Small packing firms, print finishers and laboratories buy their automation through dealers. They want to lift wrapped packs from a table and set them down elsewhere, beside people and without a fence. They need a small collaborative arm with an electric suction gripper. A dealer's fitter carries it in, fixes it to a bench and has it working the same day, with no compressed air on site.

The elbow must be able to swing aside while the tool stays still, because shelves and people stand close. No lead or hose may hang along the arm. It must stop on touching someone. Either of two independent stop channels must halt every joint (stop category 1) while the pack stays held. A trapped person must be freed by hand without power. For slow demonstrations with a light load it must also stand on an undrilled 18 mm table. Dealers change tools and replace parts themselves.

The maker has turning, milling, sheet metal, gear cutting, motor winding, painting and board assembly. Its suppliers offer castings of all kinds, forgings, extrusions, sintered parts, plastic and rubber mouldings, springs, bearings and connectors.

| Target or limit | Value |
|---|---|
| Yearly volume | 1,500 |
| Reach, shoulder centre to tool face | 610 mm |
| Payload at tool face, tool included | 5 kg |
| Packs, held in any attitude | face 148 × 210 mm or larger, 48 mm thick, up to 2 kg |
| Joint speed | 180°/s at every joint |
| Last axis travel | 320° each way |
| Repeatability | ±0.1 mm |
| Mass, complete | 11 kg at most |
| Supply | 24 V DC, 200 W at most |
| Sealing of the arm | IP54 |
| Footprint, without plugs or temporary hold | 200 × 140 mm |
| Bench | six M6 threads on an 80 mm circle |
| Dealers' tools | six M4 on a 49 mm circle, 25 mm spigot, 4 mm pin |

---

**What the joints must hold**

The worst case is the arm stretched level with 5 kg at the tool face. I allow 4.4 kg of arm beyond the shoulder, centred 0.3 m out; this is an estimate to be weighed.

| Joint | Payload | Own weight | Total | Rating chosen |
|---|---|---|---|---|
| Shoulder pitch | 5 × 9.81 × 0.610 = 30 N m | 13 N m | 43 N m | 60 N m |
| Elbow pitch | 5 × 9.81 × 0.354 = 17 N m | 4 N m | 21 N m | 30 N m |
| Wrist pitch | 5 × 9.81 × 0.144 = 7.1 N m | 0.5 N m | 7.6 N m | 10 N m |

With the arm bent, the rolls ahead of the elbow and wrist see the same levers, so they get the same ratings.

**Decisions**

1. **Seven axes, roll and pitch in turn.** Six axes fix the elbow once the tool is placed. The seventh lets it swing aside. The pitch centres are 256 and 210 mm apart and the tool face is 144 mm further, which makes 610 mm.

2. **A motor and strain wave reducer in every joint.** A planetary gearhead with 3 arcminutes of play would move the tool 0.5 mm at full reach, against ±0.1 mm allowed. The reducer's crossed roller bearing also carries the link.

3. **Three module sizes.** One large module everywhere would simplify stock, but its reducers and motors alone add 2.4 kg and break the 11 kg limit. The reducers are 78, 65 and 52 mm across, at 120:1, 120:1 and 100:1.

4. **Motors sized at the air gap.** With the circular spline as output, the large motor needs 60 / 121 / 0.75 = 0.66 N m. Its 41 mm bore and 20 mm stack then work at 12.5 kPa, moderate for a sealed motor. At 2,500 rpm that is 173 W. At the 3,630 rpm needed for 180°/s it would be 251 W, beyond the supply, so torque is cut back above 2,500 rpm. The medium and small motors keep full torque up to 3,030 rpm, at the cost of more heat. Cut back from 2,500 rpm, at 180°/s the elbow would have 30 × 2,500 / 3,630 = 20.7 N m for 21 N m, and the wrist 10 × 2,500 / 3,030 = 8.3 N m for the 9.2 N m of a level hand with a 2 kg pack.

5. **Screws carry torque and dowels back them.** On the large joint, eight M3 screws give 8 × 4.3 kN × 0.15 × 29.5 mm = 152 N m of friction, against an assumed peak of 120 N m. Dowels with 0.1 mm of play take an overload, so the pilot alone centres the flange. Output flanges and motor shafts are 7075; the motor housings are 6061.

6. **A brake that can be forced.** A friction brake needs a magnet that overcomes its whole clamping force. A spring-driven pin needs far less: it catches a three-spoked wheel on the motor shaft. The wheel is clamped by 170 N and slips at 170 N × 0.2 × 15 mm × 2 faces = 1.0 N m, or about 123 N m at the joint. That holds the arm, spares a turning motor, and lets about 200 N at full reach free a person sideways. Lifting the stretched arm with 5 kg off someone takes (123 + 43) N m / 0.61 m = 272 N; the reducer's friction adds to both. The price is free travel: the shoulder can turn 0.8° before a spoke meets the pin, about 9 mm at the tool.

7. **Leads through the joints.** Each output stem is hollow (12, 9.5 or 8.3 mm), so finished harnesses pass with their small plugs on. On the first six joints the wires twist between two slit rubber grips. The last axis turns 360° each way, too much for some 60 mm of wire, so a four-way slip ring carries supply and data there.

8. **Cast links.** The necks are hollow and curved, and no cutter reaches their inside from the bores. High-pressure die casting would destroy a sand core. Gravity die casting in A356 round a sand core suits 1,500 a year and leaves 3 mm round most of each bore. Six link housings and the base are made this way.

9. **Bench bolts under the foot.** The given 80 mm circle lies inside the 110 mm foot, so a 10 mm plate takes the M6 bolts in counterbores and the base stands over them on two dowels and six M5 screws. On a metal bench the bolts resist 6 × 7.5 kN × 0.15 × 40 mm = 270 N m of twist, against 123 N m when the first brake slips. Two G-clamps, one at each end of the plate's edge below the panel, hold it for demonstrations only. The controller is then to run in a trial mode, not in the model yet, that limits speed and the first joint's torque.

10. **The pump sits in the gripper.** An ejector needs air that the site lacks, and a pump in the base needs a hose through seven joints. Counting only 36 mm of each 45 mm cup, four cups at 60 kPa pull 4 × 1,018 mm² × 0.06 MPa = 244 N. The load runs through manifold, four pillars, a cross-shaped carrier, coupling and adapter; the gripper's circuit board is clamped between the two halves of each pillar. The moulded lid carries none of it. The adapter stays on the arm when the gripper comes off; dealers' own tools bolt on in its place.

11. **Two stop lines.** One feeds the brakes and wakes the gate drivers; the other lets the drive signals through. The processor halts the arm, and 0.35 s later each line is cut by its own switch. Pump power stays on.

**Making**

- Castings: machined at their joints, then painted.
- Joint housings, shafts and flanges: turned first, so that pilots and bearing seats are round, then milled and drilled.
- Panel, bottom cover, deck and carrier: laser-cut 5052 sheet, drilled in jigs.
- Gripper lid and access caps: moulded ABS, with draft on lid wells and cap legs.
- Gripper box: a length of 6063 extrusion.
- Screw bands and cups: moulded NBR. Seam rings: turned acetal.
- Taken as units: motors, reducers (delivered open), bearings, magnet rings, solenoids, slip ring, connectors, pump, valve, filter and vacuum switch.

**Assembly and service**

1. Fit seal and stator to the motor housing, then the shaft with rotor, brake wheel and bearings.
2. Choose a shim that leaves 0.05 to 0.1 mm of end play, then close the rear housing over it.
3. Press the dowels into the circular spline while the reducer is open, so its rollers never carry the press. Mount the reducer and output flange.
4. Add encoders, drive board, brake and cover; pass the harnesses through and push in the grips.
5. Fit controller and panel to the base, then build outward joint by joint, plugging each module before it slides in.
6. Build the gripper and slide its box up over the cups, whose lips fold about 5 mm at each long side. Three lock screws join it to the adapter.
7. On site, remove the six M5 screws, bolt the plate down, set the base back on its dowels and refit the screws.

The caps behind the pitch joints come off with two M2 screws; M3 screws jack them free.

**Check against the brief**

| Target | Verdict |
|---|---|
| 1,500 a year | processes chosen for it; output to be tested |
| Reach 610 mm | met, 610 mm |
| Payload 5 kg, tool included | static torque met at every joint; motion, heat and reducer life to be tested |
| Packs to 2 kg | by estimate 2.3 kg: (10 − 0.5 − 2.4) N m / (9.81 × 0.32 m), with a 1.1 kg gripper; the cups span 95 × 97 mm, inside the 148 × 210 mm face; grip on wrappers to be tested |
| 180°/s | missed by the shoulder when lifting 5 kg at full stretch, having 60 × 2,500 / 3,630 = 41 N m for 43 N m; the elbow then has 30 × 3,030 / 3,630 = 25 N m for 21 N m, and the wrist 10 N m for 0.5 + 2.4 + 6.3 = 9.2 N m when it raises a level hand with a 2 kg pack; the rolls ahead of them have the same with the arm bent. Whether 10 N m is enough hangs on the gripper's weight, to be weighed; speeding up, lighter loads and the other joints to be tested. The shoulder's motor alone would need 43 × 3.14 / 0.75 = 180 W, so the buyer is to be asked whether 150°/s will do there, with 60 × 2,500 / 3,025 = 50 N m |
| Last axis 320° | met, 360° each way |
| ±0.1 mm | to be tested |
| 11 kg | by estimate 10.1 kg with both clamps; to be weighed |
| 24 V, 200 W | the processor is to share the power among the joints; to be tested |
| IP54 | to be tested, above all at the greased felt seams |
| Footprint | met, 172 × 123 mm over the panel sockets, against 200 × 140 mm |
| Bench and tool faces | met: six 6.6 mm holes on 80 mm for the M6 bolts; six M4 on 49 mm, a 25 mm recess and a 4 mm pin hole |
| Elbow swing, no lead along the arm | met; one lead loops beside the gripper |
| Stop channels, contact stop, freeing by hand | stop lines and slipping brakes provided; contact is to be sensed from motor current, for which the drive boards still lack sensors; all to be tested. If 272 N plus friction proves too much by hand, the clutch springs must be made weaker |
| Undrilled table | light, slow trials only; to be tested |
| Beside people, no fence | not shown; contact forces are to be worked out and measured, and speeds limited to suit |
| Working the same day; tools and parts changed by dealers | to be tried with a dealer's fitter |

Weak spots:

- All three reducers are small for their ratings in endless running, above all the medium and small ones. Before release their life must be worked out from the supplier's ratings and the real duty; where it falls short, a larger reducer is needed.
- 5 kg at the tool face besides the gripper would bring the wrist to its limit; 5 kg at the cups is beyond it.
- The gripper is open to its pump's exhaust and isn't IP54.
- One clamp can't hold the first joint's full torque, and the pair isn't shown to hold it either. The trial mode's limits on speed and that joint's torque must be set by test to what the pair holds, even when a brake pin drops in motion.

Open points, which the model that follows doesn't yet include:

- Trial mode's limits: their test holds up release.
- Motor current sensors: the DRV8320H gate drivers have none, so the drive boards need them added before contact can be tested.
- Shoulder speed: release waits for the buyer's answer.

design.py (build123d, millimetres) builds the pieces and their assembly, and ends with product, the parts list, where each made piece names the folder of its shop programs. Its other words: bodies: what moves as one, the first standing still; joins: how the copies of a body hold; joints: a tree, each at 0 in the pose drawn; holds_by: the pair that keeps a setting, or hand, or load; couples: gears, screws, belts and cables; order: each copy with the way it comes from, and how far; show: about six seconds of the product at work; stands: false if it is held, hung or bolted down; mounted: what a wall, door or bench holds; yearly: how many are made in a year; spec: the ratings, loads, sizes and flows of such a product; drives: what moves each axis; tools: tool points with their payload; unit: two parts of one bought reducer or screw; harnesses: wires and cables with their ends, holds and runs, cut to length. Part 1 of 4:

FILE: design.py
"""Seven-axis collaborative arm, 5 kg payload and 610 mm reach, with an electric suction gripper."""

import math
from collections import defaultdict
from dataclasses import dataclass
from functools import cache

from build123d import *


def polar(r, angle, *z):
    return (r * math.cos(math.radians(angle)), r * math.sin(math.radians(angle)), *z)


# ---------------------------------------------------------------- axes
SHOULDER_HEIGHT, UPPER_ARM, FOREARM, HAND = 240.5, 256, 210, 144
SEAM_1, SEAM_3, SEAM_5, SEAM_7 = 138, 152, 130, 116.5  # roll seams, from the foot or the pitch axis before
POSE = (-46, 29, 0, 61, 0, 91, 10)
LIMITS = (178, 130, 178, 135, 178, 128, 360)  # kept by the controller; there are no hard stops
BASE_TURN = -90 - POSE[0]  # at J1 = 0 the arm's plane runs through the connector panel
GRIPPER_TURN = 30

# ---------------------------------------------------------------- fits and screws
PILOT_PLAY, RIM_PLAY, LEAD_IN = 0.03, 0.06, 0.3  # in H7 bores
REGISTER_PLAY, REGISTER_L = 0.01, 2.3  # the two pilots that centre a reducer, in its H6 registers
CAM_GRIP, SPACER_GRIP, RETAINER_GRIP = 0.04, 0.06, 0.08
SHAFT_GRIP, BEARING_PLAY, STEM_PLAY = 0.012, 0.02, 0.05  # the bearing rings that turn with the motor are pressed or bonded; the others slide
STEM_FLOAT = 0.3  # end play between the front stem bearing and the output flange's shoulder
DRIVE_PIN_PLAY = 0.1  # round a reducer's dowels, so that the pilot alone centres the flange
PITCH = {2: 0.4, 2.5: 0.45, 3: 0.5, 4: 0.7, 5: 0.8, 8: 1, 9.728: 0.907, 12: 1}  # M8x1, G1/8 and M12x1 are fine threads
CLEAR = {2: 2.4, 2.5: 2.9, 3: 3.4, 4: 4.5, 5: 5.5, 6: 6.6}
HEAD = {2: 3.8, 2.5: 4.5, 3: 5.5, 4: 7, 5: 8.5}
SUNK_HEAD = 2.24  # ISO 10642, times the thread
DOWEL_D, DOWEL_L, PIN_D, PIN_L = 2, 6, 4, 10
WASHERS, SEALING_WASHER = {2.5: (2.7, 6, 0.5), 3: (3.2, 7, 0.5), 4: (4.3, 9, 0.8)}, (2.2, 5, 0.3)  # bore, outside, thickness
CORD, CORD_GROOVE, CORD_DEPTH = 1, 1.5, 0.8  # face O-rings, squeezed 20%
STANDOFFS = ((2.5, 10, 0), (2.5, 15, 6), (4, 45, 12), (4, 20, 8))  # thread, length, stud

# ---------------------------------------------------------------- joint modules
# z runs along the axis toward the output; z = 0 is the seam of a roll joint.
OUTPUT_FACE, FLANGE_WEB, FLANGE_HEADS, FLANGE_TOP, RING_FRONT = 2, 5, 6.5, 10.5, -3
SPIGOT_FACE = OUTPUT_FACE - REGISTER_L
GEAR_FRONT, GEAR_W, HAT_RIM, BEARING_W, END_TURNS = SPIGOT_FACE - 0.5, 7, 3, 4, 3
COIL_GAP, BOSS_WALL = 0.5, 1.5  # the front end turns lie in a recess round the boss of the front shaft bearing
KEY, KEY_DEPTH, KEY_L, KEY_FLOOR = 3, 1.8, 5, 0.6
RETAINER_L, GLAND_L, SEAL_T, LIP_W, LIP_GRIP = 3.1, 2.1, 0.5, 0.6, 0.3
STAR_T, SPACER_L, SHIELD_T, WAVE_ROOM = 1.5, 1.5, 0.5, 0.8
WAVE_T, END_PLAY = 0.4, 0.1  # the wave washer's strip, and how far the wave generator's thrust moves the motor shaft back before the washer lies flat
WAVE_H = WAVE_T + END_PLAY
SHIM_T = WAVE_ROOM - WAVE_H
BULKHEAD, SPIGOT_L, CHAMBER, BOARD_T, COVER_T, COVER_ROOM, COVER_SPOKE = 7, 5.5, 4.5, 1.6, 3, 1.8, 3
WINDOW_W, WINDOWS, LOBES = 9, (30, 150, 270), (90, 210, 330)
BRAKE_AT, LEADS_AT, LINER_WALL, LINER_PLAY, LINER_PAST = 303, 226, 0.3, 0.2, 1.2  # the leads' liner ends past the drive board
TEETH, STATOR_GROOVE, STATOR_SCREW = 18, 1, (2, 3)  # the screw's tip clocks the stator
STATOR_AT = LEADS_AT - 180 + 180 / TEETH
SOLENOID_D, SOLENOID_L, NOSE_D, NOSE_PITCH, BRAKE_PIN_D, BRAKE_STROKE = 10, 14, 5, 0.5, 3, 2
SOLENOID_NECK = (6, CHAMBER + BOARD_T + 0.5)  # diameter and length; it carries the coil behind the drive board
SPOKES, SPOKE_W, SPOKE_PAST = 3, 4, 0.3
CLUTCH_ROOM, CLUTCH_SLIP, CLUTCH_FRICTION = 1.2, 2, 0.2  # the star wheel slips at twice the joint's rated torque; greasy, it still holds the rated one
MOTOR_TRACK, MOTOR_GAP, OUTPUT_RING, OUTPUT_GAP = 1.5, 1.7, (3, 2), 1.5  # the encoders' magnets, and their gaps to the board
RING_HUB, RING_LIP, RING_SCREW, RING_POINT, RING_SEAT = 3.2, 0.8, (2, 3), 0.8, 1.2  # the output ring's hub, its cone point screw and the stem's cross hole
GRIP_T, GRIP_LIP, GRIP_SQUEEZE, GRIP_SLIT, BUS_HOLE = 3, 0.8, 0.3, 0.2, 1.8
SLIP_RING, SLIP_COLLAR, SLIP_STUB, SLIP_BUSH, SLIP_SLEEVE = (6.5, 14), 8, (4.5, 5), (6, 10, GRIP_T), (4, 8.5, 4)  # in J7
SOCKETS = {  # radius and angle on the back of each drive board: power in and out, bus in and out, brake, motor
    "L": {"J1": (21, 20), "J2": (18, 62), "J3": (19, 165), "J4": (19, 122), "J5": (24, 347), "J6": (20, 262)},
    "M": {"J1": (18.5, 23), "J2": (18, 63), "J3": (17, 168), "J4": (17, 122), "J5": (19, 348), "J6": (17.5, 263)},
    "S": {"J1": (14.8, 26), "J2": (14.8, 63), "J3": (14.8, 172), "J4": (14.8, 124), "J5": (14.8, 351), "J6": (13.3, 257)}}


class Size:
    """One of the three joint modules, with the housings' skin round it."""

    def __init__(self, name, skin, ring_l, flex_d, body_d, screw, count, band, motor, shaft, stem, ways, pins, torque, ratio, speed):
        self.name, self.torque, self.ratio, self.speed = name, torque, ratio, speed
        self.screw, self.count, self.step, self.band = screw, count, 360 / count, band
        self.liner_d, self.hollow_d, self.grip_d, self.supply_d, self.pairs = ways  # pairs: of supply wires through the stem
        self.pins, self.pin_d, self.pin_l, self.pin_at = pins  # the dowels that back the flange's screws against the reducer's torque
        self.skin_r, self.flex_r, self.body_r, self.shift = skin / 2, flex_d / 2, body_d / 2, ring_l
        self.stator_r, self.gap_r, self.stack = motor[0] / 2, motor[1] / 2, motor[2]
        self.shaft_bearing, self.shaft_r, self.bearing_r = shaft[0], shaft[1] / 2, shaft[2] / 2
        self.stem_bearing, self.stem_r, self.stem_bearing_r = stem[0], stem[1] / 2, stem[2] / 2
        self.seat_r, self.stem_seat_r = self.bearing_r + BEARING_PLAY / 2, self.stem_bearing_r - SHAFT_GRIP / 2
        self.journal_r, self.stem_journal_r = self.shaft_r + SHAFT_GRIP / 2, self.stem_r - STEM_PLAY / 2
        self.cam_r, self.rotor_r, self.sleeve_r, self.clutch_r = (self.shaft_r + step for step in (-0.1, 0.2, 1.5, 3.5))
        self.clutch_force = round(1000 * CLUTCH_SLIP * torque / (ratio + 1) / CLUTCH_FRICTION / (self.sleeve_r + self.clutch_r), -1)
        self.row = 3 + band / 2  # each row of radial screws, from the seam
        self.ring_r = self.skin_r - 3
        self.mount_r = self.ring_r - screw
        self.race_r = self.mount_r - screw - 0.25
        self.spline_r = self.race_r - screw - 0.25
        self.output_r = self.spline_r - 1
        self.register_r = self.flex_r + 2
        self.o_ring_r, self.flange_ring_r = self.race_r - 1.25, self.register_r - CORD_GROOVE / 2
        self.mount_l = {"L": 30, "M": 25, "S": 22}[name]
        self.ring_screw_at = {"L": -10, "M": 65, "S": 55}[name]  # where a key passes between the board's sockets
        self.waves, self.wave_free = {"L": (4, 0.9), "M": (3, 1.2), "S": (3, 0.9)}[name]  # of the wave washer
        self.hat_r = self.flex_r + 4
        self.dish_r = self.output_r - 4.5
        self.way_r = self.grip_d / 5
        self.seal_r, self.gland_r, self.retainer_r = self.shaft_r + 0.5, self.shaft_r + 1.8, self.shaft_r + 3.25
        self.gland_ring_r = self.shaft_r + 1.25
        self.cap_r = self.output_r + screw + 1.65
        self.cap_ring_r, self.cap_leg_r = self.cap_r - 0.65, self.output_r - 3
        self.spigot_r = self.stator_r + 0.5
        self.coil_r, self.boss_r, self.recess_r = self.gap_r + 0.8, self.bearing_r + BOSS_WALL, self.stator_r - 0.7
        self.brake_r = self.bearing_r + 3.5
        self.disc_r, self.magnet_r = self.brake_r - 4, self.stem_r + OUTPUT_RING[0]
        self.leads_r, self.dome_r = self.stator_r - self.liner_d / 2 - 0.05, self.magnet_r + 1.4
        self.corner_r = {"L": 5.2, "M": 4.2, "S": 3.2}[name]
        self.lobe_r, self.chamber_r, self.bay_r = self.body_r - 2.1, self.body_r - 4.2, self.body_r - 6.2
        self.z_ring = HAT_RIM / 2 - ring_l
        self.z_hat = self.z_ring - HAT_RIM
        self.z_nose = self.z_hat + 4
        self.z_land = self.z_nose - RETAINER_L - SEAL_T
        self.z_seat = self.z_hat - 5
        self.z_rotor = self.z_seat - 2
        self.z_stack, self.z_recess = self.z_seat - COIL_GAP, self.z_seat + END_TURNS
        self.z_leads = self.z_stack - self.stack - END_TURNS
        nested = self.coil_r > self.brake_r + BRAKE_PIN_D / 2  # where the coils clear the brake pin, the star wheel runs inside their end turns
        self.z_star = self.z_stack - self.stack - CLUTCH_ROOM if nested else self.z_leads - 0.7
        self.z_bulk = self.z_star - STAR_T - SPACER_L
        self.z_floor = self.z_bulk - BULKHEAD
        self.z_shaft, self.z_tail = GEAR_FRONT - BEARING_W, self.z_floor + 0.5
        self.z_board = self.z_floor - CHAMBER
        self.z_cover = self.z_board - BOARD_T
        self.z_liner = self.z_cover - LINER_PAST
        self.z_hub, self.z_grip = self.z_star + CLUTCH_ROOM, FLANGE_WEB - GRIP_LIP - GRIP_T
        self.z_stem = self.z_cover - OUTPUT_GAP - OUTPUT_RING[1] - RING_HUB
        self.z_end = self.z_stem - RING_LIP
        self.z_roof = self.z_end - 0.5
        self.z_dome = self.z_roof - GRIP_T - 2 * GRIP_LIP


L = Size("L", 84, 17, 50, 66, 3, 8, 7, (60, 41, 20), ("6705", 25, 32), ("6702", 15, 21), (6, 12, 14, 2.5, 2), (4, 3, 16, 22.5), 60, 120, 180)
M = Size("M", 71, 15, 37, 53, 3, 8, 7, (48, 31, 16.5), ("6704", 20, 27), ("6701", 12, 18), (4, 9.5, 11.5, 2, 2), (2, 2, 6, 24.5), 30, 120, 225)
S = Size("S", 58, 13, 28, 42, 2.5, 6, 6, (38, 26, 10.5), ("6703", 17, 23), ("6700", 10, 15), (3, 8.3, 10, 1.8, 1), (2, 2, 6, 30), 10, 100, 225)
MODULES = (L, L, M, M, S, S, S)
GEAR_EFFICIENCY, RATED_RPM = 0.75, {"L": 2500, "M": 3030, "S": 3030}  # above these speeds the motors' torque is cut back, so that their power stays the same
ROLL_CLOCK = {"M": 135, "S": 120}  # turns a roll module's brake and motor plug toward the open side of its link

# ---------------------------------------------------------------- link housings
WALL, ROLL_GAP, PITCH_GAP, GROOVE, BAND_T, LEDGE = 3, 0.5, 2, 0.5, 1, 1.5
BAND_STRETCH, FELT_W, FELT_T, FELT_SET = 0.4, 2, 2, 1.5
SEAT_RING, ROOT_PLATE, WIRE_GAP, CAP_WALL, STOCK = 7, 4, 7, 2, 1
CAP_FLOOR, CAP_STOP, CAP_RIM, CAP_TOP = 2.6, 8.2, 10, 14  # heights over a root's plate
CAP_SEAL, CAP_LEDGE, CAP_WELL, CAP_JACK = 1.5, 0.9, (2.65, 2.85), 3
CAP_LEAD, CAP_LEAD_ANGLE = 0.4, 30  # the cone that leads the cap's O-ring into its bore


@dataclass(frozen=True)
class Housing:
    """A casting between a roll and a pitch joint. Its origin is the pitch centre; the roll end is at -z, the closed side at -y.

    Its sections fan from the roll circle round to the pitch circle. A row gives y and z of the inner point, y and z of the outer
    point, the half width and, unless it is an ellipse."""

    roll: Size
    pitch: Size
    reach: float
    rows: tuple
    clock: float = 0  # turn of a bulb's ring of screws


SHOULDER = Housing(L, L, SHOULDER_HEIGHT - SEAM_1, (
    (42, -89, -42, -89, 42), (42, -85, -42, -85, 42), (29, -77, -44, -76, 35), (3, -69, -48, -65, 26),
    (-5, -57, -55, -50, 25, 0.5, 0.8, 0.8), (-6, -48, -65, -30, 33, 0.6, 0.6, 0.9), (-5, -43, -74, -6, 41, 0.62, 0.6, 0.9),
    (-4, -42, -74, 21, 42, 0.55, 0.7, 0.8), (-3, -42, -58, 40, 42), (-2, -42, -29, 42, 42), (-1, -42, -1, 42, 42)), 18)
UPPER_ROOT = Housing(M, L, SEAM_3, (
    (35.5, -87, -35.5, -87, 35.5), (35.5, -83, -35.5, -83, 35.5), (27, -76, -36, -75, 33), (2, -64, -38, -60, 26),
    (-4, -54, -43, -46, 26, 0.5, 0.8, 0.9), (-5, -47, -45, -28, 34, 0.62, 0.6, 1.4), (-4.5, -43, -45, -2, 42, 0.7, 0.6, 1.8),
    (-4, -42, -45, 27, 42, 0.58, 0.7, 1.3), (-3, -42, -44, 42, 42), (-2, -42, -24, 42, 42), (-1, -42, -1, 42, 42)))
ELBOW = Housing(M, M, UPPER_ARM - SEAM_3, (
    (35.5, -91, -35.5, -91, 35.5), (35.5, -86, -35.5, -86, 35.5), (25, -75, -38, -74, 31), (3, -63, -44, -60, 27),
    (-5, -51, -54, -44, 27, 0.5, 0.8, 0.8), (-6, -42, -65, -26, 32, 0.6, 0.6, 0.9), (-5, -36.5, -71, -4, 36, 0.6, 0.6, 0.9),
    (-4, -35.5, -71, 20, 35.5, 0.55, 0.7, 0.8), (-3, -35.5, -56, 34, 35.5), (-2, -35.5, -28, 35.5, 35.5), (-1, -35.5, -1, 35.5, 35.5)), 5)
FORE_ROOT = Housing(S, M, SEAM_5, (
    (29, -81, -29, -81, 29), (29, -76, -29, -76, 29), (23, -65, -31, -65, 28), (3, -54, -36, -53, 25),
    (-4, -45, -41, -41, 24, 0.5, 0.8, 0.9), (-5, -40, -43, -24, 29, 0.62, 0.6, 1.4), (-4.5, -36.5, -43, -2, 35.5, 0.7, 0.6, 1.8),
    (-4, -35.5, -43, 22, 35.5, 0.58, 0.7, 1.3), (-3, -35.5, -42, 35.5, 35.5), (-2, -35.5, -23, 35.5, 35.5), (-1, -35.5, -1, 35.5, 35.5)))
WRIST = Housing(S, S, FOREARM - SEAM_5, (
    (29, -67, -29, -67, 29), (29, -63, -29, -63, 29), (21, -56, -32, -55, 26), (3, -49, -39, -45, 22),
    (-4, -41, -49, -34, 21, 0.5, 0.8, 0.8), (-5.5, -34, -59, -22, 25, 0.6, 0.6, 0.9), (-5, -30, -64, -5, 30, 0.6, 0.6, 0.9),
    (-4, -29, -64, 15, 29, 0.55, 0.7, 0.8), (-3, -29, -50, 28, 29), (-2, -29, -25, 29, 29), (-1, -29, -1, 29, 29)), 136)
HAND_ROOT = Housing(S, S, SEAM_7, (
    (29, -66, -29, -66, 29), (29, -61, -29, -61, 29), (23, -50, -30, -52, 27), (4, -41, -35, -42, 22),
    (-4, -35, -40, -32, 21, 0.5, 0.8, 0.9), (-5, -32, -41, -20, 25, 0.62, 0.6, 1.4), (-4.5, -30, -41, -2, 29, 0.7, 0.6, 1.8),
    (-4, -29, -41, 18, 29, 0.58, 0.7, 1.3), (-3, -29, -40, 29, 29), (-2, -29, -22, 29, 29), (-1, -29, -1, 29, 29)))

# ---------------------------------------------------------------- base, from the underside of its foot
PLATE_L, PLATE_W, PLATE_T, PLATE_CORNER, PLATE_EDGE = 172, 112, 10, 10, 1
BENCH_BOLT, BENCH_BOLTS, BENCH_PCD, BENCH_BORE = 6, 6, 80, (11, 6.4)  # M6 cap screws (ISO 4762) in DIN 974 counterbores under the foot
FOOT_R, FOOT_H, FLARE_TOP = 55, 9, 92
FLARE = ((53.5, 19), (49, 35), (44.5, 57))  # radius, height
FLUTE_R, FLUTE_W = 49.5, 9.5
FLUTES = ((0, 21), (52, 11), (128, 11), (180, 21), (232, 11), (308, 11))  # angle, height of the screw's seat
FOOT_PINS = (26, 206)  # angles of the dowels between foot and plate
PANEL_BOX_W, PANEL_BOX_H, PANEL_FACE, PANEL_BAY = 48, 64, 57, 22
PANEL_W, PANEL_H, PANEL_T, PANEL_Z, PANEL_WINDOW = 42, 56, 3, 33, (33, 41)
PANEL_SCREWS = [(x, y) for x in (-16.5, 16.5) for y in (-24.3, 24.3)]
PANEL_PORTS = {"power": (-9, -11), "network": (9, -11), "button": (-9, 11), "stop": (9, 11)}  # seen from behind
PANEL_NUT = (12, 14.5, 3)
HATCH_R, HATCH_OPENING, HATCH_T, HATCH_SEAL_R, HATCH_SCREW_R = 45, 36.5, 2, 38.5, 41.5
HATCH_DEPTH = HATCH_T + 0.2
POWER_BOARD_R, CPU_BOARD, CPU_BOARD_Y, STACK_LOW, STACK_HIGH = 35, (50, 32), -11, 10, 15
STACK_POSTS = [(x, y) for x in (-20, 20) for y in (-22, 0)]
POWER_SOCKETS = {"J1": (22, 14), "J2": (-20, 13), "J3": (-11, 26), "J4": (3, 29), "J5": (4, 14)}  # supply, arm, stop, button, processor
CPU_SOCKETS = {"J1": (7, 12), "J2": (-20, 0, 90), "J3": (-9, 12), "J4": (-7, -12)}  # power board, bus, network, user's signals
RESISTOR, RESISTOR_Y, RESISTOR_SCREWS, RESISTOR_PADS = (30, 45, 7), 4, (-17, 17), (0, -28)  # the braking resistor
CLAMP_AT, CLAMP_TURN, TABLE_T = (58, 28), 11, 18
CLAMP_BOW = (  # y and z of the outer point, y and z of the inner point, half width
    (-8, 2, 8, 2, 8), (-3, 7, 14, 2.5, 8), (9, 15, 21, 2.5, 8), (25, 19, 27, 2.5, 8), (40, 14, 32, 1.5, 7.5), (47, 3, 34.5, -2.5, 7), (49, -8, 35, -8, 7))
CLAMP_JAW = -PLATE_T - TABLE_T - 11  # the lower jaw
CLAMP_END = CLAMP_JAW - 26
BENCH = -CLAMP_END - PLATE_T  # height of the table top over the clamp's lowest point

# ---------------------------------------------------------------- tool flange, from the J7 seam
TOOL_FACE = HAND - SEAM_7
TOOL_PCD, TOOL_CLOCK = 49, 45
TOOL_ROOM_R, TOOL_LEDGE, TOOL_BOARD_R, TOOL_PORT_Z = 20.5, 22, 20, 17.5
TOOL_SHELF_R, TOOL_FLOOR = 15, TOOL_LEDGE + 2
TOOL_PILOT, TOOL_PILOT_L, TOOL_PIN_AT = 25, 2, TOOL_CLOCK + 30  # an H7 recess and a dowel, after ISO 9409-1
TOOL_PORTS = {"signal": -90, "power": -45, "teach": 0, "replay": 180}
TOOL_BOARD_SCREWS = ((17.3, 75), (17.3, 225))  # radius, angle
TOOL_SOCKETS = {"J1": (5, -7, 0), "J2": (-5, -7.5, 0), "J3": (8, 6, -45), "J4": (-2, 9, 0), "J5": (13.5, -4, 90), "J6": (-12, 0, 90)}  # on its board
PORT_SEAT_R, ELBOW_SEAT = S.skin_r - 0.8, 2.5
ELBOW_PLUG = (10, 20)  # an angled plug's cable leaves so far out, and so far along x
BOOT_RIBS, BOOT_RIB_L = (7, 6.6, 6.2), 11  # radii of the ribs of the power plug's boot

# ---------------------------------------------------------------- gripper, z down from the tool face
BOX_L, BOX_W, BOX_R, BOX_WALL, BOX_TOP, BOX_END = 112, 92, 6, 2.5, 38, 122
ADAPTER_D, ADAPTER_T, ADAPTER_BORE, LID_WALL, LID_LIP = 58, 7, 20, 3, 2
COUPLING_D, COUPLING_Z, COUPLING_PCD, COUPLING_WALL, COUPLING_FLOOR = 38, 1.2, 26, 3, 5
CARRIER_D, CARRIER_ARM, CARRIER_T, LID_GAP, LID_SLEEVE = 44, 14, 5, 0.3, (4.3, 7, 4)
LOCK_SCREW, LOCK_AT, LOCK_Z, LOCK_PULL, LOCK_POINT = (4, 10), (100, 220, 345), 3.8, 0.2, 1.8  # spaced to fit one way round only
LID_ROWS = ((ADAPTER_T + LID_GAP, 56, 55, 27), (15, 71, 65, 23), (23, 90, 77, 16), (31, 107, 89, 9), (BOX_TOP, BOX_L, BOX_W, BOX_R))  # z, length, width, corner
LID_ROOM = ((ADAPTER_T + LID_WALL, 52, 51, 24), (17, 66, 61, 21), (24, 83, 71, 14), (31, 98, 81, 7), (BOX_TOP, 104, 84, 3))
BOX_SCREWS, BOX_SCREW_Z, BOX_PLAY = (-34, -14, 14, 34), 118, 0.5
PILLARS = [(x, y) for x in (-34, 34) for y in (-30, 30)]
PILLAR_LOW, PILLAR_HIGH, DECK_TOP, DECK_T, MANIFOLD_T = 45, 20, 109, 5, 8
MANIFOLD_TOP = DECK_TOP + DECK_T
MANIFOLD = (BOX_L - 2 * BOX_WALL - BOX_PLAY, BOX_W - 2 * BOX_WALL - BOX_PLAY, BOX_R - BOX_WALL)
DECK, GRIPPER_BOARD = (84, 76, 4), (80, 70, 4)
GRIPPER_SOCKETS = {"J1": (4, 8), "J2": (-20, 8), "J3": (33, -8, 90), "J4": (33, 10, 90), "J5": (-34, 10, 90)}  # supply, signals, pump, valve, sensor
LID_BOSS_END = DECK_TOP - PILLAR_LOW - BOARD_T - PILLAR_HIGH - CARRIER_T
LID_ENTRIES = {"signal": polar(PORT_SEAT_R + ELBOW_SEAT + ELBOW_PLUG[0] + 2.5, TOOL_PORTS["signal"] - GRIPPER_TURN, 26), "power": (0, -34, 17)}
CUPS = [(x, y) for x in (-25, 25) for y in (-26, 26)]
CHANNEL_W, CHANNEL_DEPTH, CHANNEL_Y, VENT_AT = 4, 2, -19, (48, 0)
DECK_PORTS = {"sensor": (-25, CHANNEL_Y), "filter": (0, CHANNEL_Y), "valve": (25, CHANNEL_Y)}
PUMP_AT, PUMP_SCREWS, BARB_H = (-12, 12), (-9, 9), 27
G18, SLEEVE_D, SLEEVE_L, COLLAR_D, COLLAR_T, CUP_D, CUP_H = 9.728, 22, 12, 24, 1.5, 45, 16
CUP_TOP = MANIFOLD_TOP + MANIFOLD_T + SLEEVE_L + COLLAR_T
REAM, REAM_AT = (148, 210, 48), (-9, -21)  # A5
LEAD_D, LOOP_D, WRAP_T = 4, 6.5, 0.8


# ================================================================ shared features
UP, DOWN, DRILL_POINT = (0, 0, 1), (0, 0, -1), math.tan(math.radians(20))


@dataclass(frozen=True)
class Drilled:
    """A drilled hole. thread: tapped so deep; head: counterbore (diameter, depth); sink: countersink's diameter; fine: a fine pitch."""

    at: tuple
    along: tuple
    d: float
    depth: float
    thread: float = 0
    head: tuple = ()
    sink: float = 0
    reamed: bool = False
    through: bool = False
    fine: float = 0

    @property
    def pitch(self):
        return self.fine or PITCH[self.d]

    @property
    def drill(self):
        return round((self.d - self.pitch) * 20) / 20 if self.thread else self.d


def angles(count, start=0.0):
    return [start + 360 * k / count for k in range(count)]


def tapped(at, along, d, thread):
    return Drilled(at, along, d, thread + 1.6 * PITCH[d], thread)


def tapped_through(at, along, d, depth, **more):
    return Drilled(at, along, d, depth, depth, through=True, **more)


def clear(at, along, d, depth, **more):
    return Drilled(at, along, CLEAR[d], depth, through=True, **more)


def sunk(at, along, d, depth):
    return clear(at, along, d, depth, sink=SUNK_HEAD * d)


def bevelled(points):
    """An outline in which a corner with a third number is chamfered by that much."""
    out = []
    for before, p, after in zip(points[-1:] + points, points, points[1:] + points[:1]):
        for q in (before, after) if len(p) > 2 else ():
            share = p[2] / math.dist(p[:2], q[:2])
            out.append((p[0] + (q[0] - p[0]) * share, p[1] + (q[1] - p[1]) * share))
        out += [p] if len(p) == 2 else []
    return out


def half_section(points):
    """The face of a turned piece beside its axis, from (radius, z)."""
    return Face(Wire.make_polygon([(r, 0, z) for r, z in bevelled(list(points))]))


def ring_section(r0, r1, z0, z1):
    return half_section([(r0, z0), (r1, z0), (r1, z1), (r0, z1)])


def cutters(holes):
    """The room that each hole takes."""
    out = []
    for h in holes:
        r, core, end = h.d / 2, h.drill / 2, h.depth + 0.3 * h.through
        if h.head:
            mouth = [(h.head[0] / 2, -0.3), (h.head[0] / 2, h.head[1]), (r, h.head[1])]
        else:
            mouth = [(h.sink / 2 + 0.8, -0.8), (r, h.sink / 2 - r)] if h.sink else [(r, -0.3)]
        floor = [(r, end), (0, end)] if h.through else [(core, end), (0, end + core * DRILL_POINT)]
        runout = [(r, h.thread), (core, h.thread)] if h.thread and not h.through else []
        face = half_section([(0, mouth[0][1]), *mouth, *runout, *floor])
        out.append(Plane(h.at, z_dir=h.along).location * Solid.revolve(face, 360, Axis.Z))
    return out


def threads(holes):
    return [{"male": False, "d": h.d, "pitch": h.pitch, "from": list(h.at), "to": list(Vector(h.at) + Vector(h.along) * h.thread)}
            for h in holes if h.thread]


def stud(d, z0, z1, fine=0):
    return [{"male": True, "d": d, "pitch": fine or PITCH[d], "from": [0, 0, z0], "to": [0, 0, z1]}]


def turned(profile, holes=()):
    """A piece that is one revolve and its holes."""
    with BuildPart() as piece:
        revolve(half_section(profile), Axis.Z)
        if holes:
            add(cutters(holes), mode=Mode.SUBTRACT)
    return piece.part


def flat(outline, thickness, holes=()):
    """A piece that is one extruded outline and its holes."""
    with BuildPart() as piece:
        extrude(outline, thickness, dir=UP)
        if holes:
            add(cutters(holes), mode=Mode.SUBTRACT)
    return piece.part


def pierced(shape, *rounds):
    """A disc (radius) or a rounded rectangle (length, width, radius) with round holes: (places, diameter)."""
    with BuildSketch() as outline:
        RectangleRounded(*shape) if isinstance(shape, tuple) else Circle(shape)
        for spots, d in rounds:
            with Locations(*spots):
                Circle(d / 2, mode=Mode.SUBTRACT)
    return outline.sketch


# ================================================================ joint module: made pieces
def mount_angles(s):
    return angles(s.count, s.step / 2)


def tie_angles(s):
    return angles(s.count, s.step / 4)


def bays(s, z):
    """Three kidney-shaped bays for the board's parts, between the lobes that take the cover screws."""
    sweep = 60 - round(math.degrees(math.asin((WINDOW_W + 4) / 2 / s.bay_r)))
    with BuildSketch(Plane.XY.offset(z)) as room:
        for middle in WINDOWS:
            arc = Edge.make_three_point_arc(*(polar(s.bay_r, middle + k * sweep) for k in (-1, 0, 1)))
            SlotArc(arc, WINDOW_W)
    return room.sketch


def windows(s, z):
    """Sockets, brake and motor leads stand in three windows between the cover's spokes."""
    with BuildSketch(Plane.XY.offset(z)) as room:
        Circle(s.bay_r + WINDOW_W / 2)
        Circle(s.dome_r + 0.2, mode=Mode.SUBTRACT)
        with PolarLocations(s.body_r / 2, len(LOBES), LOBES[0]):
            Rectangle(s.body_r, COVER_SPOKE, mode=Mode.SUBTRACT)
        fillet(room.vertices(), s.corner_r)
        with PolarLocations(s.brake_r, 1, BRAKE_AT):
            Circle(SOLENOID_D / 2 + 0.2)
    return room.sketch


def lead_slot(s, play, z=0):
    """Open to the rim, so that the motor's leads are laid in from the side with their plug on."""
    with BuildSketch(Plane.XY.offset(z)) as slot:
        SlotCenterPoint(polar(s.body_r - 1, LEADS_AT), polar(s.leads_r, LEADS_AT), s.liner_d + play)
    return slot.sketch


def grip_groove(s, z):
    """Down the stem's bore, over the groove that holds a wire grip from z upward."""
    bore, floor = s.hollow_d / 2, (s.grip_d - GRIP_SQUEEZE) / 2
    return [(bore, z + GRIP_T), (floor, z + GRIP_T), (floor, z), (bore, z)]


def hub_keyway(s, z):
    with BuildSketch(Plane.XY.offset(z)) as way:
        Rectangle(s.shaft_r + KEY - KEY_DEPTH + 0.2, KEY + 0.02, align=(Align.MIN, Align.CENTER))
    return way.sketch


def output_flange_profile(s):
    """The hollow runs right through, so that supply and bus pass it with their plugs on."""
    rim, pilot, dish, bore, shoulder = s.ring_r - PILOT_PLAY / 2, s.register_r - REGISTER_PLAY / 2, s.dish_r, s.hollow_d / 2, s.stem_r + 0.8
    stop = GEAR_FRONT + STEM_FLOAT
    return [(bore, FLANGE_WEB, LEAD_IN), (dish, FLANGE_WEB), (dish, FLANGE_TOP, 0.5), (rim, FLANGE_TOP, 0.5), (rim, OUTPUT_FACE, LEAD_IN),
            (pilot, OUTPUT_FACE), (pilot, SPIGOT_FACE, LEAD_IN), (shoulder, SPIGOT_FACE), (shoulder, stop), (s.stem_journal_r, stop),
            (s.stem_journal_r, s.z_stem, LEAD_IN), (bore, s.z_stem), *grip_groove(s, s.z_grip)[::-1]]


def output_flange_holes(s):
    thick = FLANGE_TOP - OUTPUT_FACE
    return {
        "output": [clear(polar(s.spline_r, a, FLANGE_TOP), DOWN, s.screw, thick, head=(2 * s.screw, FLANGE_TOP - FLANGE_HEADS))
                   for a in angles(s.count, s.step / 4)],
        "pins": [Drilled(polar(s.spline_r, a, FLANGE_TOP), DOWN, s.pin_d + DRIVE_PIN_PLAY, thick, reamed=True, through=True) for a in angles(s.pins, s.pin_at)],
        "link": [tapped(polar(s.output_r, a, FLANGE_TOP), DOWN, s.screw, 6.4) for a in angles(s.count, -s.step / 4)],
        "dowel": [Drilled(polar(s.mount_r - 1, -s.step / 6, FLANGE_TOP), DOWN, DOWEL_D, 4.7, reamed=True)],
        "ring": [Drilled(polar(s.stem_journal_r, s.ring_screw_at, s.z_stem + RING_HUB / 2), polar(-1, s.ring_screw_at, 0),
                         RING_SEAT, s.stem_r - s.hollow_d / 2, through=True)],
        "radial": [tapped(polar(s.ring_r, a, s.row), polar(-1, a, 0), s.screw, 6.5) for a in angles(s.count)]}


def scallops(s):
    """Centres and radius of the notches through which a key reaches the mounting screws."""
    return [polar(s.ring_r - 2, a) for a in mount_angles(s)], s.screw * 2 - 1.75


@cache
def make_output_flange(s):
    centres, radius = scallops(s)
    with BuildPart() as flange:
        revolve(half_section(output_flange_profile(s)), Axis.Z)
        with BuildSketch(Plane.XY.offset(OUTPUT_FACE)):
            with Locations(*centres):
                Circle(radius)
        extrude(amount=FLANGE_TOP, mode=Mode.SUBTRACT)
        add(cutters(sum(output_flange_holes(s).values(), [])), mode=Mode.SUBTRACT)
    return flange.part


def motor_housing_profile(s):
    rim, pilot, nose, end = s.ring_r - RIM_PLAY / 2, s.hat_r - REGISTER_PLAY / 2, s.retainer_r + 1.4, s.z_bulk - SPIGOT_L
    stop = s.z_seat + BEARING_W
    return [(s.shaft_r + 0.3, s.z_land), (s.retainer_r, s.z_land), (s.retainer_r, s.z_nose, LEAD_IN),
            (nose, s.z_nose, LEAD_IN), (nose, s.z_hat + REGISTER_L), (pilot, s.z_hat + REGISTER_L, LEAD_IN), (pilot, s.z_hat), (rim, s.z_hat, LEAD_IN),
            (rim, s.z_seat, 0.5), (s.body_r, s.z_seat), (s.body_r, end, LEAD_IN), (s.spigot_r, end, LEAD_IN),
            (s.spigot_r, s.z_bulk + SHIELD_T), (s.stator_r + 0.02, s.z_bulk + SHIELD_T), (s.stator_r + 0.02, s.z_stack),
            (s.recess_r, s.z_stack), (s.recess_r, s.z_seat), (s.seat_r, s.z_seat, LEAD_IN), (s.seat_r, stop),
            (s.bearing_r - 0.9, stop), (s.bearing_r - 0.9, stop + 0.4), (s.shaft_r + 0.3, stop + 0.4)]


def motor_housing_holes(s):
    thick = s.z_hat - s.z_seat
    return {
        "mount": [clear(polar(s.mount_r, a, s.z_hat), DOWN, s.screw, thick) for a in mount_angles(s)],
        "tie": [tapped_through(polar(s.mount_r, a, s.z_hat), DOWN, s.screw, thick) for a in tie_angles(s)],
        "dowel": [Drilled(polar(s.mount_r, 0, s.z_hat), DOWN, DOWEL_D, thick, reamed=True, through=True)],
        "radial": [sunk(polar(s.body_r - 0.1, a, s.z_bulk - 2.3), polar(-1, a, 0), 2, s.body_r - s.spigot_r) for a in WINDOWS],
        "stator": [tapped_through(polar(s.body_r, STATOR_AT, s.z_stack - s.stack / 2), polar(-1, STATOR_AT, 0), STATOR_SCREW[0], s.body_r - s.stator_r)]}


@cache
def make_motor_housing(s):
    with BuildPart() as housing:
        revolve(half_section(motor_housing_profile(s)), Axis.Z)
        revolve(ring_section(s.boss_r, s.recess_r, s.z_seat, s.z_recess), Axis.Z, mode=Mode.SUBTRACT)
        add(cutters(sum(motor_housing_holes(s).values(), [])), mode=Mode.SUBTRACT)
    return housing.part


def rear_housing_profile(s):
    spigot, lip, floor = s.spigot_r - PILOT_PLAY / 2, s.bearing_r - 1.2, s.z_bulk - BEARING_W - WAVE_ROOM
    return [(lip, floor), (s.seat_r, floor), (s.seat_r, s.z_bulk, LEAD_IN), (spigot, s.z_bulk, LEAD_IN),
            (spigot, s.z_bulk - SPIGOT_L), (s.body_r, s.z_bulk - SPIGOT_L), (s.body_r, s.z_board, LEAD_IN),
            (s.chamber_r, s.z_board), (s.chamber_r, s.z_floor), (lip, s.z_floor)]


def rear_housing_holes(s):
    return {
        "cover": [tapped(polar(s.lobe_r, a, s.z_board), UP, 2, 4.1) for a in LOBES],
        "brake": [tapped_through(polar(s.brake_r, BRAKE_AT, s.z_floor), UP, NOSE_D, BULKHEAD, fine=NOSE_PITCH)],
        "radial": [tapped(polar(s.spigot_r, a, s.z_bulk - 2.3), polar(-1, a, 0), 2, 5.3) for a in WINDOWS]}


@cache
def make_rear_housing(s):
    with BuildPart() as housing:
        revolve(half_section(rear_housing_profile(s)), Axis.Z)
        extrude(bays(s, s.z_board), CHAMBER, dir=UP, mode=Mode.SUBTRACT)
        extrude(lead_slot(s, LINER_PLAY, s.z_board), CHAMBER + BULKHEAD, dir=UP, mode=Mode.SUBTRACT)
        add(cutters(sum(rear_housing_holes(s).values(), [])), mode=Mode.SUBTRACT)
    return housing.part

def rear_cover_profile(s):
    """Its dome covers the output encoder and holds the fixed end of the twisting wires on the axis."""
    back, eye, bore = s.z_cover - COVER_T, s.magnet_r + 0.4, s.hollow_d / 2
    return [(eye, s.z_cover - COVER_ROOM, LEAD_IN), (s.chamber_r, s.z_cover - COVER_ROOM), (s.chamber_r, s.z_cover),
            (s.body_r, s.z_cover), (s.body_r, back), (s.dome_r, back), (s.dome_r, s.z_dome, 2), (bore, s.z_dome, LEAD_IN),
            *grip_groove(s, s.z_dome + GRIP_LIP)[::-1], (bore, s.z_roof), (eye, s.z_roof)]


def rear_cover_holes(s):
    return [clear(polar(s.lobe_r, a, s.z_cover - COVER_T), UP, 2, COVER_T) for a in LOBES]


@cache
def make_rear_cover(s):
    with BuildPart() as cover:
        revolve(half_section(rear_cover_profile(s)), Axis.Z)
        extrude(windows(s, s.z_cover), COVER_T, dir=DOWN, mode=Mode.SUBTRACT)
        add(cutters(rear_cover_holes(s)), mode=Mode.SUBTRACT)
    return cover.part


def motor_shaft_profile(s):
    """It steps up toward its collar, so that each ring is pressed over its own seat only."""
    bore, relief, stop, front = s.stem_r + 0.5, s.stem_bearing_r - 0.8, s.z_tail + BEARING_W, s.z_seat + BEARING_W
    seat, mouth = s.stem_bearing_r + BEARING_PLAY / 2, min(relief, s.shaft_r - KEY_DEPTH - KEY_FLOOR)
    return [(bore, s.z_shaft - 0.4), (mouth, s.z_shaft - 0.4), (mouth, s.z_shaft), (s.cam_r, s.z_shaft, LEAD_IN), (s.cam_r, front + 0.5),
            (s.journal_r, front), (s.journal_r, s.z_seat), (s.shaft_r + 1, s.z_seat), (s.shaft_r + 1, s.z_rotor), (s.rotor_r, s.z_rotor),
            (s.rotor_r, s.z_bulk + 0.5), (s.journal_r, s.z_bulk), (s.journal_r, s.z_tail, LEAD_IN),
            (seat, s.z_tail, LEAD_IN), (seat, stop), (relief, stop), (relief, stop + 0.4), (bore, stop + 0.4)]


def key_seats(s):
    """Heights of the middle of the wave generator's key and of the rotor's (DIN 6885)."""
    return s.z_shaft - KEY_L / 2, (s.z_rotor + s.z_hub) / 2


@cache
def make_motor_shaft(s):
    with BuildPart() as shaft:
        revolve(half_section(motor_shaft_profile(s)), Axis.Z)
        with BuildSketch(Plane.YZ.offset(s.shaft_r - KEY_DEPTH)):
            with Locations(*((0, z) for z in key_seats(s))):
                SlotCenterToCenter(KEY_L, KEY, rotation=90)
        extrude(amount=KEY, mode=Mode.SUBTRACT)
    return shaft.part


def spacer_profile(s):
    """The hub of the brake's slip clutch: a wave spring presses the star wheel on its flange."""
    bore, top = s.rotor_r - SPACER_GRIP / 2, s.z_hub - s.z_bulk
    return [(bore, top, 0.2), (s.sleeve_r, top, 0.2), (s.sleeve_r, SPACER_L), (s.clutch_r, SPACER_L), (s.clutch_r, 0.5),
            (s.shaft_r + 1, 0.5), (s.shaft_r + 1, 0), (bore, 0)]


@cache
def make_rotor_spacer(s):
    return turned(spacer_profile(s))


def shaft_seal_profile(s):
    """A thin lip that points toward the grease, drawn free; the shaft opens it from behind. Its flange is clamped under the retainer."""
    lip, tip, rim = s.cam_r - LIP_GRIP / 2, SEAL_T + GLAND_L - 0.1, s.retainer_r - 0.2
    return [(lip, tip), (s.seal_r, tip), (s.seal_r, SEAL_T), (rim, SEAL_T), (rim, 0), (s.seal_r - SEAL_T, 0), (s.seal_r - SEAL_T, tip - 2 * LIP_W), (lip, tip - LIP_W)]


@cache
def make_shaft_seal(s):
    return turned(shaft_seal_profile(s))


def retainer_profile(s):
    """Its bore is the gland of the O-ring that presses the lip on."""
    rim = s.retainer_r + RETAINER_GRIP / 2
    return [(s.gland_r, RETAINER_L, LEAD_IN), (rim, RETAINER_L, LEAD_IN), (rim, 0), (s.shaft_r + 0.3, 0),
            (s.shaft_r + 0.3, RETAINER_L - GLAND_L), (s.gland_r, RETAINER_L - GLAND_L)]


@cache
def make_seal_retainer(s):
    return turned(retainer_profile(s))


def star_outline(s):
    with BuildSketch() as star:
        Circle(s.brake_r - BRAKE_PIN_D / 2 - 0.7)
        with PolarLocations(s.brake_r - 1, SPOKES, BRAKE_AT + 180 / SPOKES):
            Rectangle(SPOKE_W, SPOKE_W)
        Circle(s.brake_r + SPOKE_PAST, mode=Mode.INTERSECT)
        Circle(s.sleeve_r + 0.1, mode=Mode.SUBTRACT)
    return star.sketch


@cache
def make_star_wheel(s):
    return flat(star_outline(s), STAR_T)


def shield_outline(s):
    with BuildSketch() as shield:
        add(pierced(s.spigot_r - 0.1, ([(0, 0)], 2 * s.clutch_r + 0.8), ([polar(s.brake_r - r, BRAKE_AT) for r in (0, 2)], NOSE_D + 0.3)))
        add(lead_slot(s, 3 * LINER_PLAY), mode=Mode.SUBTRACT)
    return shield.sketch


@cache
def make_shield(s):
    return flat(shield_outline(s), SHIELD_T)


def grip_holes(s):
    return ([(s.way_r, 0)], s.supply_d), ([(-s.way_r, 0)], BUS_HOLE)


def wire_grip_outline(s):
    """One at each end of the stem. The wires are slid in through its slit, which shuts as it is pushed into its groove."""
    with BuildSketch() as grip:
        add(pierced(s.grip_d / 2, *grip_holes(s)))
        with Locations((s.way_r, 0)):
            Rectangle(s.grip_d, GRIP_SLIT, align=(Align.MAX, Align.CENTER), mode=Mode.SUBTRACT)
    return grip.sketch


@cache
def make_wire_grip(s):
    return flat(wire_grip_outline(s), GRIP_T)


def drive_board_outline(s):
    with BuildSketch() as board:
        add(pierced(s.body_r, ([(0, 0)], 2 * s.stem_r + 0.8), ([polar(s.lobe_r, a) for a in LOBES], 2.2)))
        with PolarLocations(s.brake_r, 1, BRAKE_AT):
            Circle(SOLENOID_NECK[0] / 2 + 0.4, mode=Mode.SUBTRACT)
        add(lead_slot(s, 3 * LINER_PLAY), mode=Mode.SUBTRACT)
    return board.sketch


@cache
def make_drive_board(s):
    return flat(drive_board_outline(s), BOARD_T)


# ================================================================ joint module: bought units
def race(s, r):
    """The vee of the crossed rollers."""
    return [(r, s.z_ring + 4), (r + 1.1, s.z_ring + 2.9), (r, s.z_ring + 1.8)]


def face_groove(r, z, depth):
    half = CORD_GROOVE / 2
    return [(r - half, z), (r - half, z + depth), (r + half, z + depth), (r + half, z)]


def roller_ring_holes(s):
    thick = RING_FRONT - s.z_hat
    return {"mount": [clear(polar(s.mount_r, a, RING_FRONT), DOWN, s.screw, thick) for a in mount_angles(s)],
            "tie": [clear(polar(s.mount_r, a, RING_FRONT), DOWN, s.screw, thick) for a in tie_angles(s)],
            "radial": [Drilled(polar(s.ring_r, a, -s.row), polar(-1, a, 0), s.screw, 4.6, 4.5) for a in angles(s.count)]}


@cache
def make_roller_ring(s):
    rim, bore = s.ring_r - PILOT_PLAY / 2, s.race_r + 0.05
    return turned([(bore, s.z_ring), (rim, s.z_ring, LEAD_IN), (rim, RING_FRONT, 0.2), (bore, RING_FRONT), *race(s, bore)],
                  sum(roller_ring_holes(s).values(), []))


def circular_spline_holes(s):
    return ([tapped(polar(s.spline_r, a, OUTPUT_FACE), DOWN, s.screw, 7) for a in angles(s.count, s.step / 4)]
            + [Drilled(polar(s.spline_r, a, OUTPUT_FACE), DOWN, s.pin_d, 2 * s.pin_d, reamed=True) for a in angles(s.pins, s.pin_at)])


@cache
def make_circular_spline(s):
    """The flange's register lies ahead of the teeth, with the O-ring's groove in its floor."""
    back, inner, floor = GEAR_FRONT - GEAR_W, s.register_r - CORD_GROOVE, SPIGOT_FACE - CORD_DEPTH
    return turned([(s.flex_r, GEAR_FRONT + 0.3), (inner, GEAR_FRONT + 0.3), (inner, floor), (s.register_r, floor), (s.register_r, OUTPUT_FACE, 0.2),
                   (s.race_r, OUTPUT_FACE), *race(s, s.race_r), (s.race_r, s.z_ring + 0.6), (s.flex_r + 0.8, s.z_ring + 0.6), (s.flex_r + 0.8, back), (s.flex_r, back)],
                  circular_spline_holes(s))


@cache
def make_flexspline(s):
    holes, bore, back = roller_ring_holes(s), s.flex_r - 0.6, GEAR_FRONT - GEAR_W
    return turned([(bore, GEAR_FRONT), (s.flex_r - 0.05, GEAR_FRONT), (s.flex_r - 0.05, back), (s.flex_r - 0.3, back - 0.5), (s.flex_r - 0.3, s.z_ring),
                   (s.ring_r - 0.1, s.z_ring), (s.ring_r - 0.1, s.z_hat), *face_groove(s.o_ring_r, s.z_hat, CORD_DEPTH)[::-1], (s.hat_r, s.z_hat, 0.2),
                   (s.hat_r, s.z_ring - 0.4), (bore, s.z_ring - 0.4)], holes["mount"] + holes["tie"])


@cache
def make_wave_generator(s):
    rim, hub, bore, back, cage = s.flex_r - 0.65, s.shaft_r + 3, s.cam_r - CAM_GRIP / 2, s.z_nose + 0.5, GEAR_FRONT - 0.5
    with BuildPart() as cam:
        revolve(half_section([(s.stem_seat_r, GEAR_FRONT, LEAD_IN), (rim - 3, GEAR_FRONT), (rim - 3, cage), (rim - 1, cage), (rim - 1, GEAR_FRONT),
                              (rim, GEAR_FRONT), (rim, GEAR_FRONT - GEAR_W, LEAD_IN), (hub, GEAR_FRONT - GEAR_W), (hub, back), (bore, back, LEAD_IN),
                              (bore, s.z_shaft), (s.stem_seat_r, s.z_shaft)]), Axis.Z)
        extrude(hub_keyway(s, back), s.z_shaft - back, mode=Mode.SUBTRACT)
    return cam.part


@cache
def make_stator(s):
    """Each tooth has its coil; a groove runs down the back of one. The leads' liner is bedded between two coils."""
    coil_in, coil_out = s.coil_r, s.recess_r - COIL_GAP
    with BuildPart() as stator:
        revolve(half_section([(s.gap_r, s.z_stack), (s.stator_r, s.z_stack, 0.2), (s.stator_r, s.z_stack - s.stack), (s.gap_r, s.z_stack - s.stack)]), Axis.Z)
        with BuildSketch(Plane.XY.offset(s.z_leads)):
            with PolarLocations((coil_in + coil_out) / 2, TEETH, STATOR_AT):
                Rectangle(coil_out - coil_in, coil_in / 3)
        extrude(amount=s.stack + 2 * END_TURNS)
        with BuildSketch(Plane.XY.offset(s.z_stack)):
            with PolarLocations(s.stator_r, 1, STATOR_AT):
                Rectangle(2 * STATOR_GROOVE, STATOR_SCREW[0] + 0.1)
        extrude(amount=-s.stack, mode=Mode.SUBTRACT)
        with Locations(polar(s.leads_r, LEADS_AT, s.z_leads + END_TURNS / 2)):
            Cylinder(s.liner_d / 2 + 0.02, END_TURNS, mode=Mode.SUBTRACT)
    return stator.part


@cache
def make_rotor(s):
    """Its magnets reach forward over the shaft's collar."""
    eye, hub, magnets, back = s.shaft_r + 1.8, s.shaft_r + 3, s.gap_r - 0.4, s.z_stack - s.stack
    tail = [(hub, back), (hub, s.z_hub)] if back - s.z_hub > LEAD_IN else []
    with BuildPart() as rotor:
        revolve(half_section([(s.rotor_r, s.z_rotor, LEAD_IN), (eye, s.z_rotor), (eye, s.z_stack), (magnets, s.z_stack), (magnets, back),
                              *tail, (s.rotor_r, s.z_hub)]), Axis.Z)
        extrude(hub_keyway(s, s.z_hub), s.z_rotor - s.z_hub, mode=Mode.SUBTRACT)
    return rotor.part


@cache
def make_motor_encoder(s):
    """In front of the board, with eight poles on a narrow track. Its hub stops on the shaft's end, and shuts the rear stem bearing in."""
    front, bore, hub, face, lip = s.z_bulk - BEARING_W - 0.1, s.journal_r + 0.02, s.shaft_r + 1, s.z_board + MOTOR_GAP, s.stem_bearing_r - 0.8
    return turned([(bore, front), (hub, front), (hub, s.z_floor - 0.5), (s.disc_r, s.z_floor - 0.5), (s.disc_r, face), (bore, face),
                   (bore, s.z_tail - 1), (lip, s.z_tail - 1), (lip, s.z_tail), (bore, s.z_tail)])


def output_encoder_holes(s):
    return [tapped_through(polar(s.magnet_r, s.ring_screw_at, s.z_stem + RING_HUB / 2), polar(-1, s.ring_screw_at, 0), RING_SCREW[0], OUTPUT_RING[0])]


@cache
def make_output_encoder(s):
    """Behind the board, with two poles. Its hub's lip stops on the stem's end, and a cone point in the stem's cross hole holds it at its angle."""
    bore, lip, face = s.stem_journal_r + 0.01, s.hollow_d / 2 - LINER_WALL, s.z_cover - OUTPUT_GAP
    return turned([(bore, face, 0.2), (s.magnet_r, face), (s.magnet_r, s.z_end, 0.5), (lip, s.z_end, 0.5), (lip, s.z_stem), (bore, s.z_stem)], output_encoder_holes(s))


@cache
def make_inner_ring(r0, r1):
    land = r0 + (r1 - r0) / 3
    return turned([(r0, 0, 0.2), (land, 0), (land, BEARING_W), (r0, BEARING_W, 0.2)])


@cache
def make_outer_ring(r0, r1):
    lip, land = r0 + (r1 - r0) / 3 + 0.05, r1 - (r1 - r0) / 3
    return turned([(lip, 0.3), (land, 0.3), (land, 0), (r1, 0, 0.2), (r1, BEARING_W, 0.2), (land, BEARING_W), (land, BEARING_W - 0.3), (lip, BEARING_W - 0.3)])


@cache
def make_brake_solenoid():
    bore, nose, neck, can = BRAKE_PIN_D / 2 + 0.03, BULKHEAD + SHIELD_T, SOLENOID_NECK[0] / 2, -SOLENOID_NECK[1]
    stop = can - SOLENOID_L / 2
    return turned([(0, can - SOLENOID_L), (SOLENOID_D / 2, can - SOLENOID_L, 0.5), (SOLENOID_D / 2, can, LEAD_IN), (neck, can), (neck, 0),
                   (NOSE_D / 2, 0), (NOSE_D / 2, nose, 0.2), (bore, nose), (bore, stop), (0, stop)])


@cache
def make_brake_pin():
    """Drawn pulled in; without current its spring pushes it out between the star wheel's spokes."""
    tip, stop = BULKHEAD + SHIELD_T + 0.3, -SOLENOID_NECK[1] - SOLENOID_L / 2
    return turned([(0, stop), (BRAKE_PIN_D / 2, stop), (BRAKE_PIN_D / 2, tip, LEAD_IN), (0, tip)])


@cache
def make_slip_ring_case():
    (d, length), bore, collar = SLIP_RING, SLIP_STUB[0] / 2 + 0.05, SLIP_COLLAR / 2
    return turned([(0, 0), (collar, 0, LEAD_IN), (collar, GRIP_LIP), (d / 2, GRIP_LIP), (d / 2, length, LEAD_IN), (bore, length), (bore, 1), (0, 1)])


@cache
def make_slip_ring_rotor():
    r, top = SLIP_STUB[0] / 2, SLIP_RING[1] + SLIP_STUB[1]
    return turned([(0, 1.1), (r, 1.1), (r, top, LEAD_IN), (0, top)])


# ================================================================ standard parts
KEY_SIZE = {2: 1.5, 2.5: 2, 3: 2.5, 4: 3, 5: 4}


@cache
def make_cap_screw(d, length):
    with BuildPart() as screw:
        revolve(half_section([(0, -length), (d / 2, -length, 0.12 * d), (d / 2, 0), (HEAD[d] / 2, 0), (HEAD[d] / 2, d, 0.1 * d), (0, d)]), Axis.Z)
        with BuildSketch(Plane.XY.offset(d)):
            RegularPolygon(KEY_SIZE[d] / 2, 6, major_radius=False)
        extrude(amount=-0.55 * d, mode=Mode.SUBTRACT)
    return screw.part


@cache
def make_sunk_screw(d, length):
    rim = SUNK_HEAD * d / 2
    with BuildPart() as screw:
        revolve(half_section([(0, -length), (d / 2, -length, 0.1 * d), (d / 2, d / 2 - rim), (rim, 0), (0, 0)]), Axis.Z)
        with BuildSketch():
            RegularPolygon(0.4 * KEY_SIZE[d], 6, major_radius=False)
        extrude(amount=-0.45 * d, mode=Mode.SUBTRACT)
    return screw.part


@cache
def make_set_screw(d, length, point):
    with BuildPart() as screw:
        revolve(half_section([(0, -length), (d / 2, -length, point), (d / 2, 0), (0, 0)]), Axis.Z)
        with BuildSketch():
            RegularPolygon(d / 4, 6, major_radius=False)
        extrude(amount=-0.6 * d, mode=Mode.SUBTRACT)
    return screw.part


@cache
def make_dowel(d, length):
    return turned([(0, 0), (d / 2, 0, d / 10), (d / 2, length, d / 10), (0, length)])


@cache
def make_key():
    with BuildPart() as key:
        Box(KEY, KEY, KEY_L, align=(Align.MIN, Align.CENTER, Align.CENTER))
    return key.part


@cache
def make_o_ring(r, cord):
    with BuildPart() as ring:
        Torus(r, cord / 2)
    return ring.part


def laid_o_ring(path):
    with BuildPart() as ring:
        with BuildSketch(Plane(path @ 0, z_dir=path % 0)):
            Circle(CORD / 2)
        sweep(path=path)
    return ring.part


@cache
def make_washer(bore, outside, thickness):
    return flat(pierced(outside / 2, ([(0, 0)], bore)), thickness)


def wave_washer(s):
    return 2 * s.bearing_r - 2.2, 2 * s.bearing_r - 0.2, WAVE_H


def bearing_shim(s):
    """Under the wave washer. It is chosen at assembly, so that the motor shaft's end play is END_PLAY at most and half of that at least"""
    return *wave_washer(s)[:2], SHIM_T


def clutch_spring(s):
    return 2 * s.sleeve_r + 0.2, 2 * s.clutch_r, CLUTCH_ROOM


def stem_liner(s):
    """Bore, outside and length of the tube that keeps the twisting wires off the stem's wall."""
    return s.hollow_d - 2 * LINER_WALL, s.hollow_d - 0.04, math.floor(s.z_grip - s.z_stem)


def lead_liner(s):
    """The same of the stiff tube in which the motor's leads pass star wheel, bulkhead and board."""
    return 0.8 * s.liner_d, s.liner_d, s.z_stack - s.stack - s.z_liner


def standoff_hole(d, length, male):
    return [tapped((0, 0, length), DOWN, d, 10) if male else tapped_through((0, 0, length), DOWN, d, length)]


@cache
def make_standoff(d, length, male):
    with BuildPart() as post:
        with BuildSketch():
            RegularPolygon(HEAD[d] / 2, 6, major_radius=False)
        extrude(amount=length)
        if male:
            Cylinder(d / 2, male, align=(Align.CENTER, Align.CENTER, Align.MAX))
        add(cutters(standoff_hole(d, length, male)), mode=Mode.SUBTRACT)
    return post.part


# ================================================================ link housings
ELLIPSE = (0.5, math.sqrt(0.5), math.sqrt(0.5))


def section(ya, za, yb, zb, half, widest, full_a, full_b):
    """Four conic arcs from the inner point a to the outer point b and back."""
    a, b, side = Vector(0, ya, za), Vector(0, yb, zb), Vector(half, 0, 0)
    m = a + (b - a) * widest
    arcs = (((a, a + side, m + side), full_a), ((m + side, b + side, b), full_b), ((b, b - side, m - side), full_b), ((m - side, a - side, a), full_a))
    return Wire([Edge.make_bezier(*points, weights=[1, full, 1]) for points, full in arcs])


def inset(rows, wall):
    """The rows of the room inside a wall."""
    out = []
    for k, (ya, za, yb, zb, half, *shape) in enumerate(rows):
        before, after = rows[max(k - 1, 0)], rows[min(k + 1, len(rows) - 1)]
        a, b = (Vector(after[i] - before[i], after[i + 1] - before[i + 1]) for i in (0, 2))
        across = Vector(yb - ya, zb - za).normalized()
        in_a = Vector(-a.Y, a.X).normalized() if k < 5 else across
        in_b = Vector(b.Y, -b.X).normalized()
        lean = math.hypot(1, 2 * (after[4] - before[4]) / (a.length + b.length))
        out.append((ya + wall * in_a.X, za + wall * in_a.Y, yb + wall * in_b.X, zb + wall * in_b.Y, half - wall * lean, *shape))
    return out


def faired(rows):
    """Close sections on the smooth curve of which the rows are the control points."""
    out = [rows[0]]
    for a, b, c in zip(rows, rows[1:], [*rows[2:], None]):
        out += [[(p + q) / 2 for p, q in zip(a, b)], [(p + 6 * q + r) / 8 for p, q, r in zip(a, b, c)] if c else b]
    return [out[0], *([(p + 4 * q + r) / 6 for p, q, r in zip(*three)] for three in zip(out, out[1:], out[2:])), out[-1]]


@cache
def flowing(h, wall=0):
    rows = [(*row, *ELLIPSE[len(row) - 5:]) for row in h.rows]
    return Solid.make_loft([section(*row) for row in faired(inset(rows, wall) if wall else rows)])


def is_root(h):
    return h in (UPPER_ROOT, FORE_ROOT, HAND_ROOT)
